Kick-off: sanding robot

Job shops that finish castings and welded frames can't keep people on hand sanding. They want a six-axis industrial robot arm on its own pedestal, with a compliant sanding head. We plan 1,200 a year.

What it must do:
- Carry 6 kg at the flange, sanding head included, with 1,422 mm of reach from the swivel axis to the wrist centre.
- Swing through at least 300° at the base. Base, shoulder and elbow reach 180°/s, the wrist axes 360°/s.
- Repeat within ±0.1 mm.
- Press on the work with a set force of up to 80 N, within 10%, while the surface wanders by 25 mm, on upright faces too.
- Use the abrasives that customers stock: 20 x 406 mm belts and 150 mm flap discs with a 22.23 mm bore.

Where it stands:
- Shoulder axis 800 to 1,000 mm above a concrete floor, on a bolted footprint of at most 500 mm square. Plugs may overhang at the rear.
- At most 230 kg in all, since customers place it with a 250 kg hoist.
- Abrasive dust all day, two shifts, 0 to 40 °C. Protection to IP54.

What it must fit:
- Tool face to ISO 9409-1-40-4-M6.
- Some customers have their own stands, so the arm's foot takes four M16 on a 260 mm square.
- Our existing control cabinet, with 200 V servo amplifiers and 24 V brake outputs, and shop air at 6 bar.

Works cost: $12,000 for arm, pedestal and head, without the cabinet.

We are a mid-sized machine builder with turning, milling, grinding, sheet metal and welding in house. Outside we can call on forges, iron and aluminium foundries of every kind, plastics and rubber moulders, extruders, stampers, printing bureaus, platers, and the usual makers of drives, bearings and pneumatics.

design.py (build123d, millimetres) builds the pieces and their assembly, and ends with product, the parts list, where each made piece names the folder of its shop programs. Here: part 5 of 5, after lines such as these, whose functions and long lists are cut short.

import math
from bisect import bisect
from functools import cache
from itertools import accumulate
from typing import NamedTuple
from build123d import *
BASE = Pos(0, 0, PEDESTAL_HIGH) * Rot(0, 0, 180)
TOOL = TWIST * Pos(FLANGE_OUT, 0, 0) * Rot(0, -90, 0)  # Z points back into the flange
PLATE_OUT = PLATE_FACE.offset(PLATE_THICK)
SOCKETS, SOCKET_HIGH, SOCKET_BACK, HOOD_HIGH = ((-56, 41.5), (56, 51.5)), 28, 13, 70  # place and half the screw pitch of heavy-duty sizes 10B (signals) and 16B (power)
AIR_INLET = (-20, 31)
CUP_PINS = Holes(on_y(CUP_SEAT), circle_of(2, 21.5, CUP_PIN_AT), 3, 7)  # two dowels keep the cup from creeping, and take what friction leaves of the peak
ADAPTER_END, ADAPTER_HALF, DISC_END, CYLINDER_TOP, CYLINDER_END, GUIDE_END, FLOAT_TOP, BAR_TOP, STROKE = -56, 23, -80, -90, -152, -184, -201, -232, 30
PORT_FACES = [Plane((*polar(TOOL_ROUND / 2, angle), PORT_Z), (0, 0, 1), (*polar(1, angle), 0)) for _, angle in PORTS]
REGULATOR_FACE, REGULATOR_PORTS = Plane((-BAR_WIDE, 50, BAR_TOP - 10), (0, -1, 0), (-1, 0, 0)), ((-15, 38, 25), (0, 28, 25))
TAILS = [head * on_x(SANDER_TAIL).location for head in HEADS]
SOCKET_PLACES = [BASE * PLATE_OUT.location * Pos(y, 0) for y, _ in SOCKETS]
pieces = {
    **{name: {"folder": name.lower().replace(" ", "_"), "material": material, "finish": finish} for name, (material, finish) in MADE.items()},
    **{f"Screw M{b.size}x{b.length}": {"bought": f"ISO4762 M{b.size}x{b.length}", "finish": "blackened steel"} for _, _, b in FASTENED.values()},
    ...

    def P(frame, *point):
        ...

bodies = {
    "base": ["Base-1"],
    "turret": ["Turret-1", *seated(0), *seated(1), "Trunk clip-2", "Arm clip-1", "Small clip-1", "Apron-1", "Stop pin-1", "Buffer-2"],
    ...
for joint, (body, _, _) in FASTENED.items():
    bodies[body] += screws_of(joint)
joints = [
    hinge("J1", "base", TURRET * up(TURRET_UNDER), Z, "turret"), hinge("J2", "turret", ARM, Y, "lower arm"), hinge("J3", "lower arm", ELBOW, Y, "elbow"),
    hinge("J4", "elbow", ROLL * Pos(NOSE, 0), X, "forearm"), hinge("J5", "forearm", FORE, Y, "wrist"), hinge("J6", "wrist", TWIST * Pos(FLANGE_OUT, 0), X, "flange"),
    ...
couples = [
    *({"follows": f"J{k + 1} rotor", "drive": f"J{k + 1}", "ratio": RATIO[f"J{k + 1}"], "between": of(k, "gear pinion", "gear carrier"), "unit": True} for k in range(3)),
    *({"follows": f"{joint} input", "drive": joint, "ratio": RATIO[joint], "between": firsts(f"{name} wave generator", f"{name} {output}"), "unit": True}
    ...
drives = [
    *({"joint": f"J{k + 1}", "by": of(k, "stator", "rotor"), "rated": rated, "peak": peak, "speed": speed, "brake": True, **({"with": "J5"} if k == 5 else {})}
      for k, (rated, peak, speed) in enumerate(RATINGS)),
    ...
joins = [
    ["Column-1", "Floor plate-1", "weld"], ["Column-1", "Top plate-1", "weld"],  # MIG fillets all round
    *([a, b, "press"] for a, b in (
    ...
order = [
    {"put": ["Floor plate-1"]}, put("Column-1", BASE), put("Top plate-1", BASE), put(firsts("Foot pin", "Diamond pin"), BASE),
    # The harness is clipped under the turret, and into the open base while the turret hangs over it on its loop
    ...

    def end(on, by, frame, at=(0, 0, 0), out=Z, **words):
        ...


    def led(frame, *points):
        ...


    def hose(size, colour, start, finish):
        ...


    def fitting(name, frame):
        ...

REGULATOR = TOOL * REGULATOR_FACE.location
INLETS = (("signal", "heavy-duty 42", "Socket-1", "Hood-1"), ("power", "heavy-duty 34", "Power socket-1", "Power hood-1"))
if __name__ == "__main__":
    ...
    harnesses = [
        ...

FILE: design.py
        {"name": "Disc air", "ends": {"regulator": end("Regulator-1", "fitting", REGULATOR, REGULATOR_PORTS[1], (0, -1, 0)), "motor": fitting("Medium fitting-2", TAILS[1])},
         "runs": [["regulator", 270, *led(TOOL, (-105, 25, -285), (-155, -45, -310)), "motor"]], "cables": [hose("8x6", "black", "regulator", "motor")]},
        {"name": "Air supply", "ends": {"inlet": fitting("Air inlet-1", BASE * PLATE_OUT.location * Pos(*AIR_INLET)), "mains": {"by": "open", "at": [520, -420, 4], "out": [-0.6, 0.8, 0]}},
         "runs": [["inlet", 900, [300, -25, 400], [260, -50, 120], [330, -190, 10], "mains"]], "cables": [hose("8x6", "black", "inlet", "mains")]},
        *({"name": f"{name.title()} cable", "ends": {"hood": end(copy, plug, place, (0, 0, SOCKET_HIGH + HOOD_HIGH), drawn=cover),
                                             "cabinet": {"by": "open", "at": [700, y, d / 2], "out": [-0.6, 0.8, 0]}},
           "runs": [["hood", long, [415, place.position.Y, 420], [430, place.position.Y - 10, 140], [540, y / 2.5, d], "cabinet"]], "cables": [{"kind": kind, "d": d, "from": "hood", "to": "cabinet", "amps": amps}]}
          for (name, plug, copy, cover), place, kind, d, amps, y, long in zip(INLETS, SOCKET_PLACES, ("screened encoder cable", "motor power cable"), (11, 15), (1, 9), (-260, -340), (950, 950))),
    ]

    product = {
        "name": "Six-axis industrial robot arm with a compliant sanding head", "yearly": 1200,
        "pieces": pieces, "bodies": bodies, "joins": joins, "joints": joints, "couples": couples, "drives": drives, "order": order, "harnesses": harnesses,
        "slings": [["Bellows-1", "flange", "head"]],  # a moulded boot, clamped at both ends, that never comes taut: the piston ends the stroke
        "tools": [{"on": "Tool flange-1", "at": P(TOOL), "payload_kg": 6}],
        "stands": False, "mounted": ["Floor plate-1"],
        "tolerances": {"Wrist body": {"features": [{"at": P(CUP_PINS.plane.location, *spot, -CUP_PINS.depth / 2), "size": "H7", "position": 0.02} for spot in CUP_PINS.spots]}},  # reamed from the probed datum bore
        "show": [
            {"move": {"J1": -30, "J2": -14, "J3": -8, "J4": 5, "J5": 26, "J6": -25}, "seconds": 1.2},
            {"move": {"J2": 10, "J3": -14, "J5": 8, "float": 12, "belt drive": 720}, "seconds": 1},
            {"move": {"J1": -5, "J2": -2, "J3": 4, "J4": -10, "J5": 2, "J6": 5, "float": -6, "belt drive": 2160}, "seconds": 1.3, "steady": True},
            {"move": {"J1": 22, "J2": 10, "J3": -14, "J4": 18, "J5": 8, "J6": 35, "float": 6, "belt drive": 3600}, "seconds": 1.3, "steady": True},
            {"move": {"J1": 10, "J2": -12, "J3": -16, "J4": 45, "J5": -10, "J6": 120, "float": 0, "disc drive": 1440}, "seconds": 1.3},
            {"move": {"J1": 0, "J2": 0, "J3": 0, "J4": 0, "J5": 0, "J6": 0, "disc drive": 2880}, "seconds": 1.2},
        ],
        "spec": {"grams": 130000 + 57000 + 6000,  # the arm; pedestal and tool by estimate
                 "mates": [["Tool flange-1", "PCD 40"], ["Base-1", "holes 260"]],
                 "flows": [{"of": "air", "bar": 6, "in": P(TOOL * face.location, 0, 0, 10), "out": P(TOOL, 9, 0, CYLINDER_TOP - deep), "bore": 2} for face, deep in zip(PORT_FACES, (14, 42))]},
    }
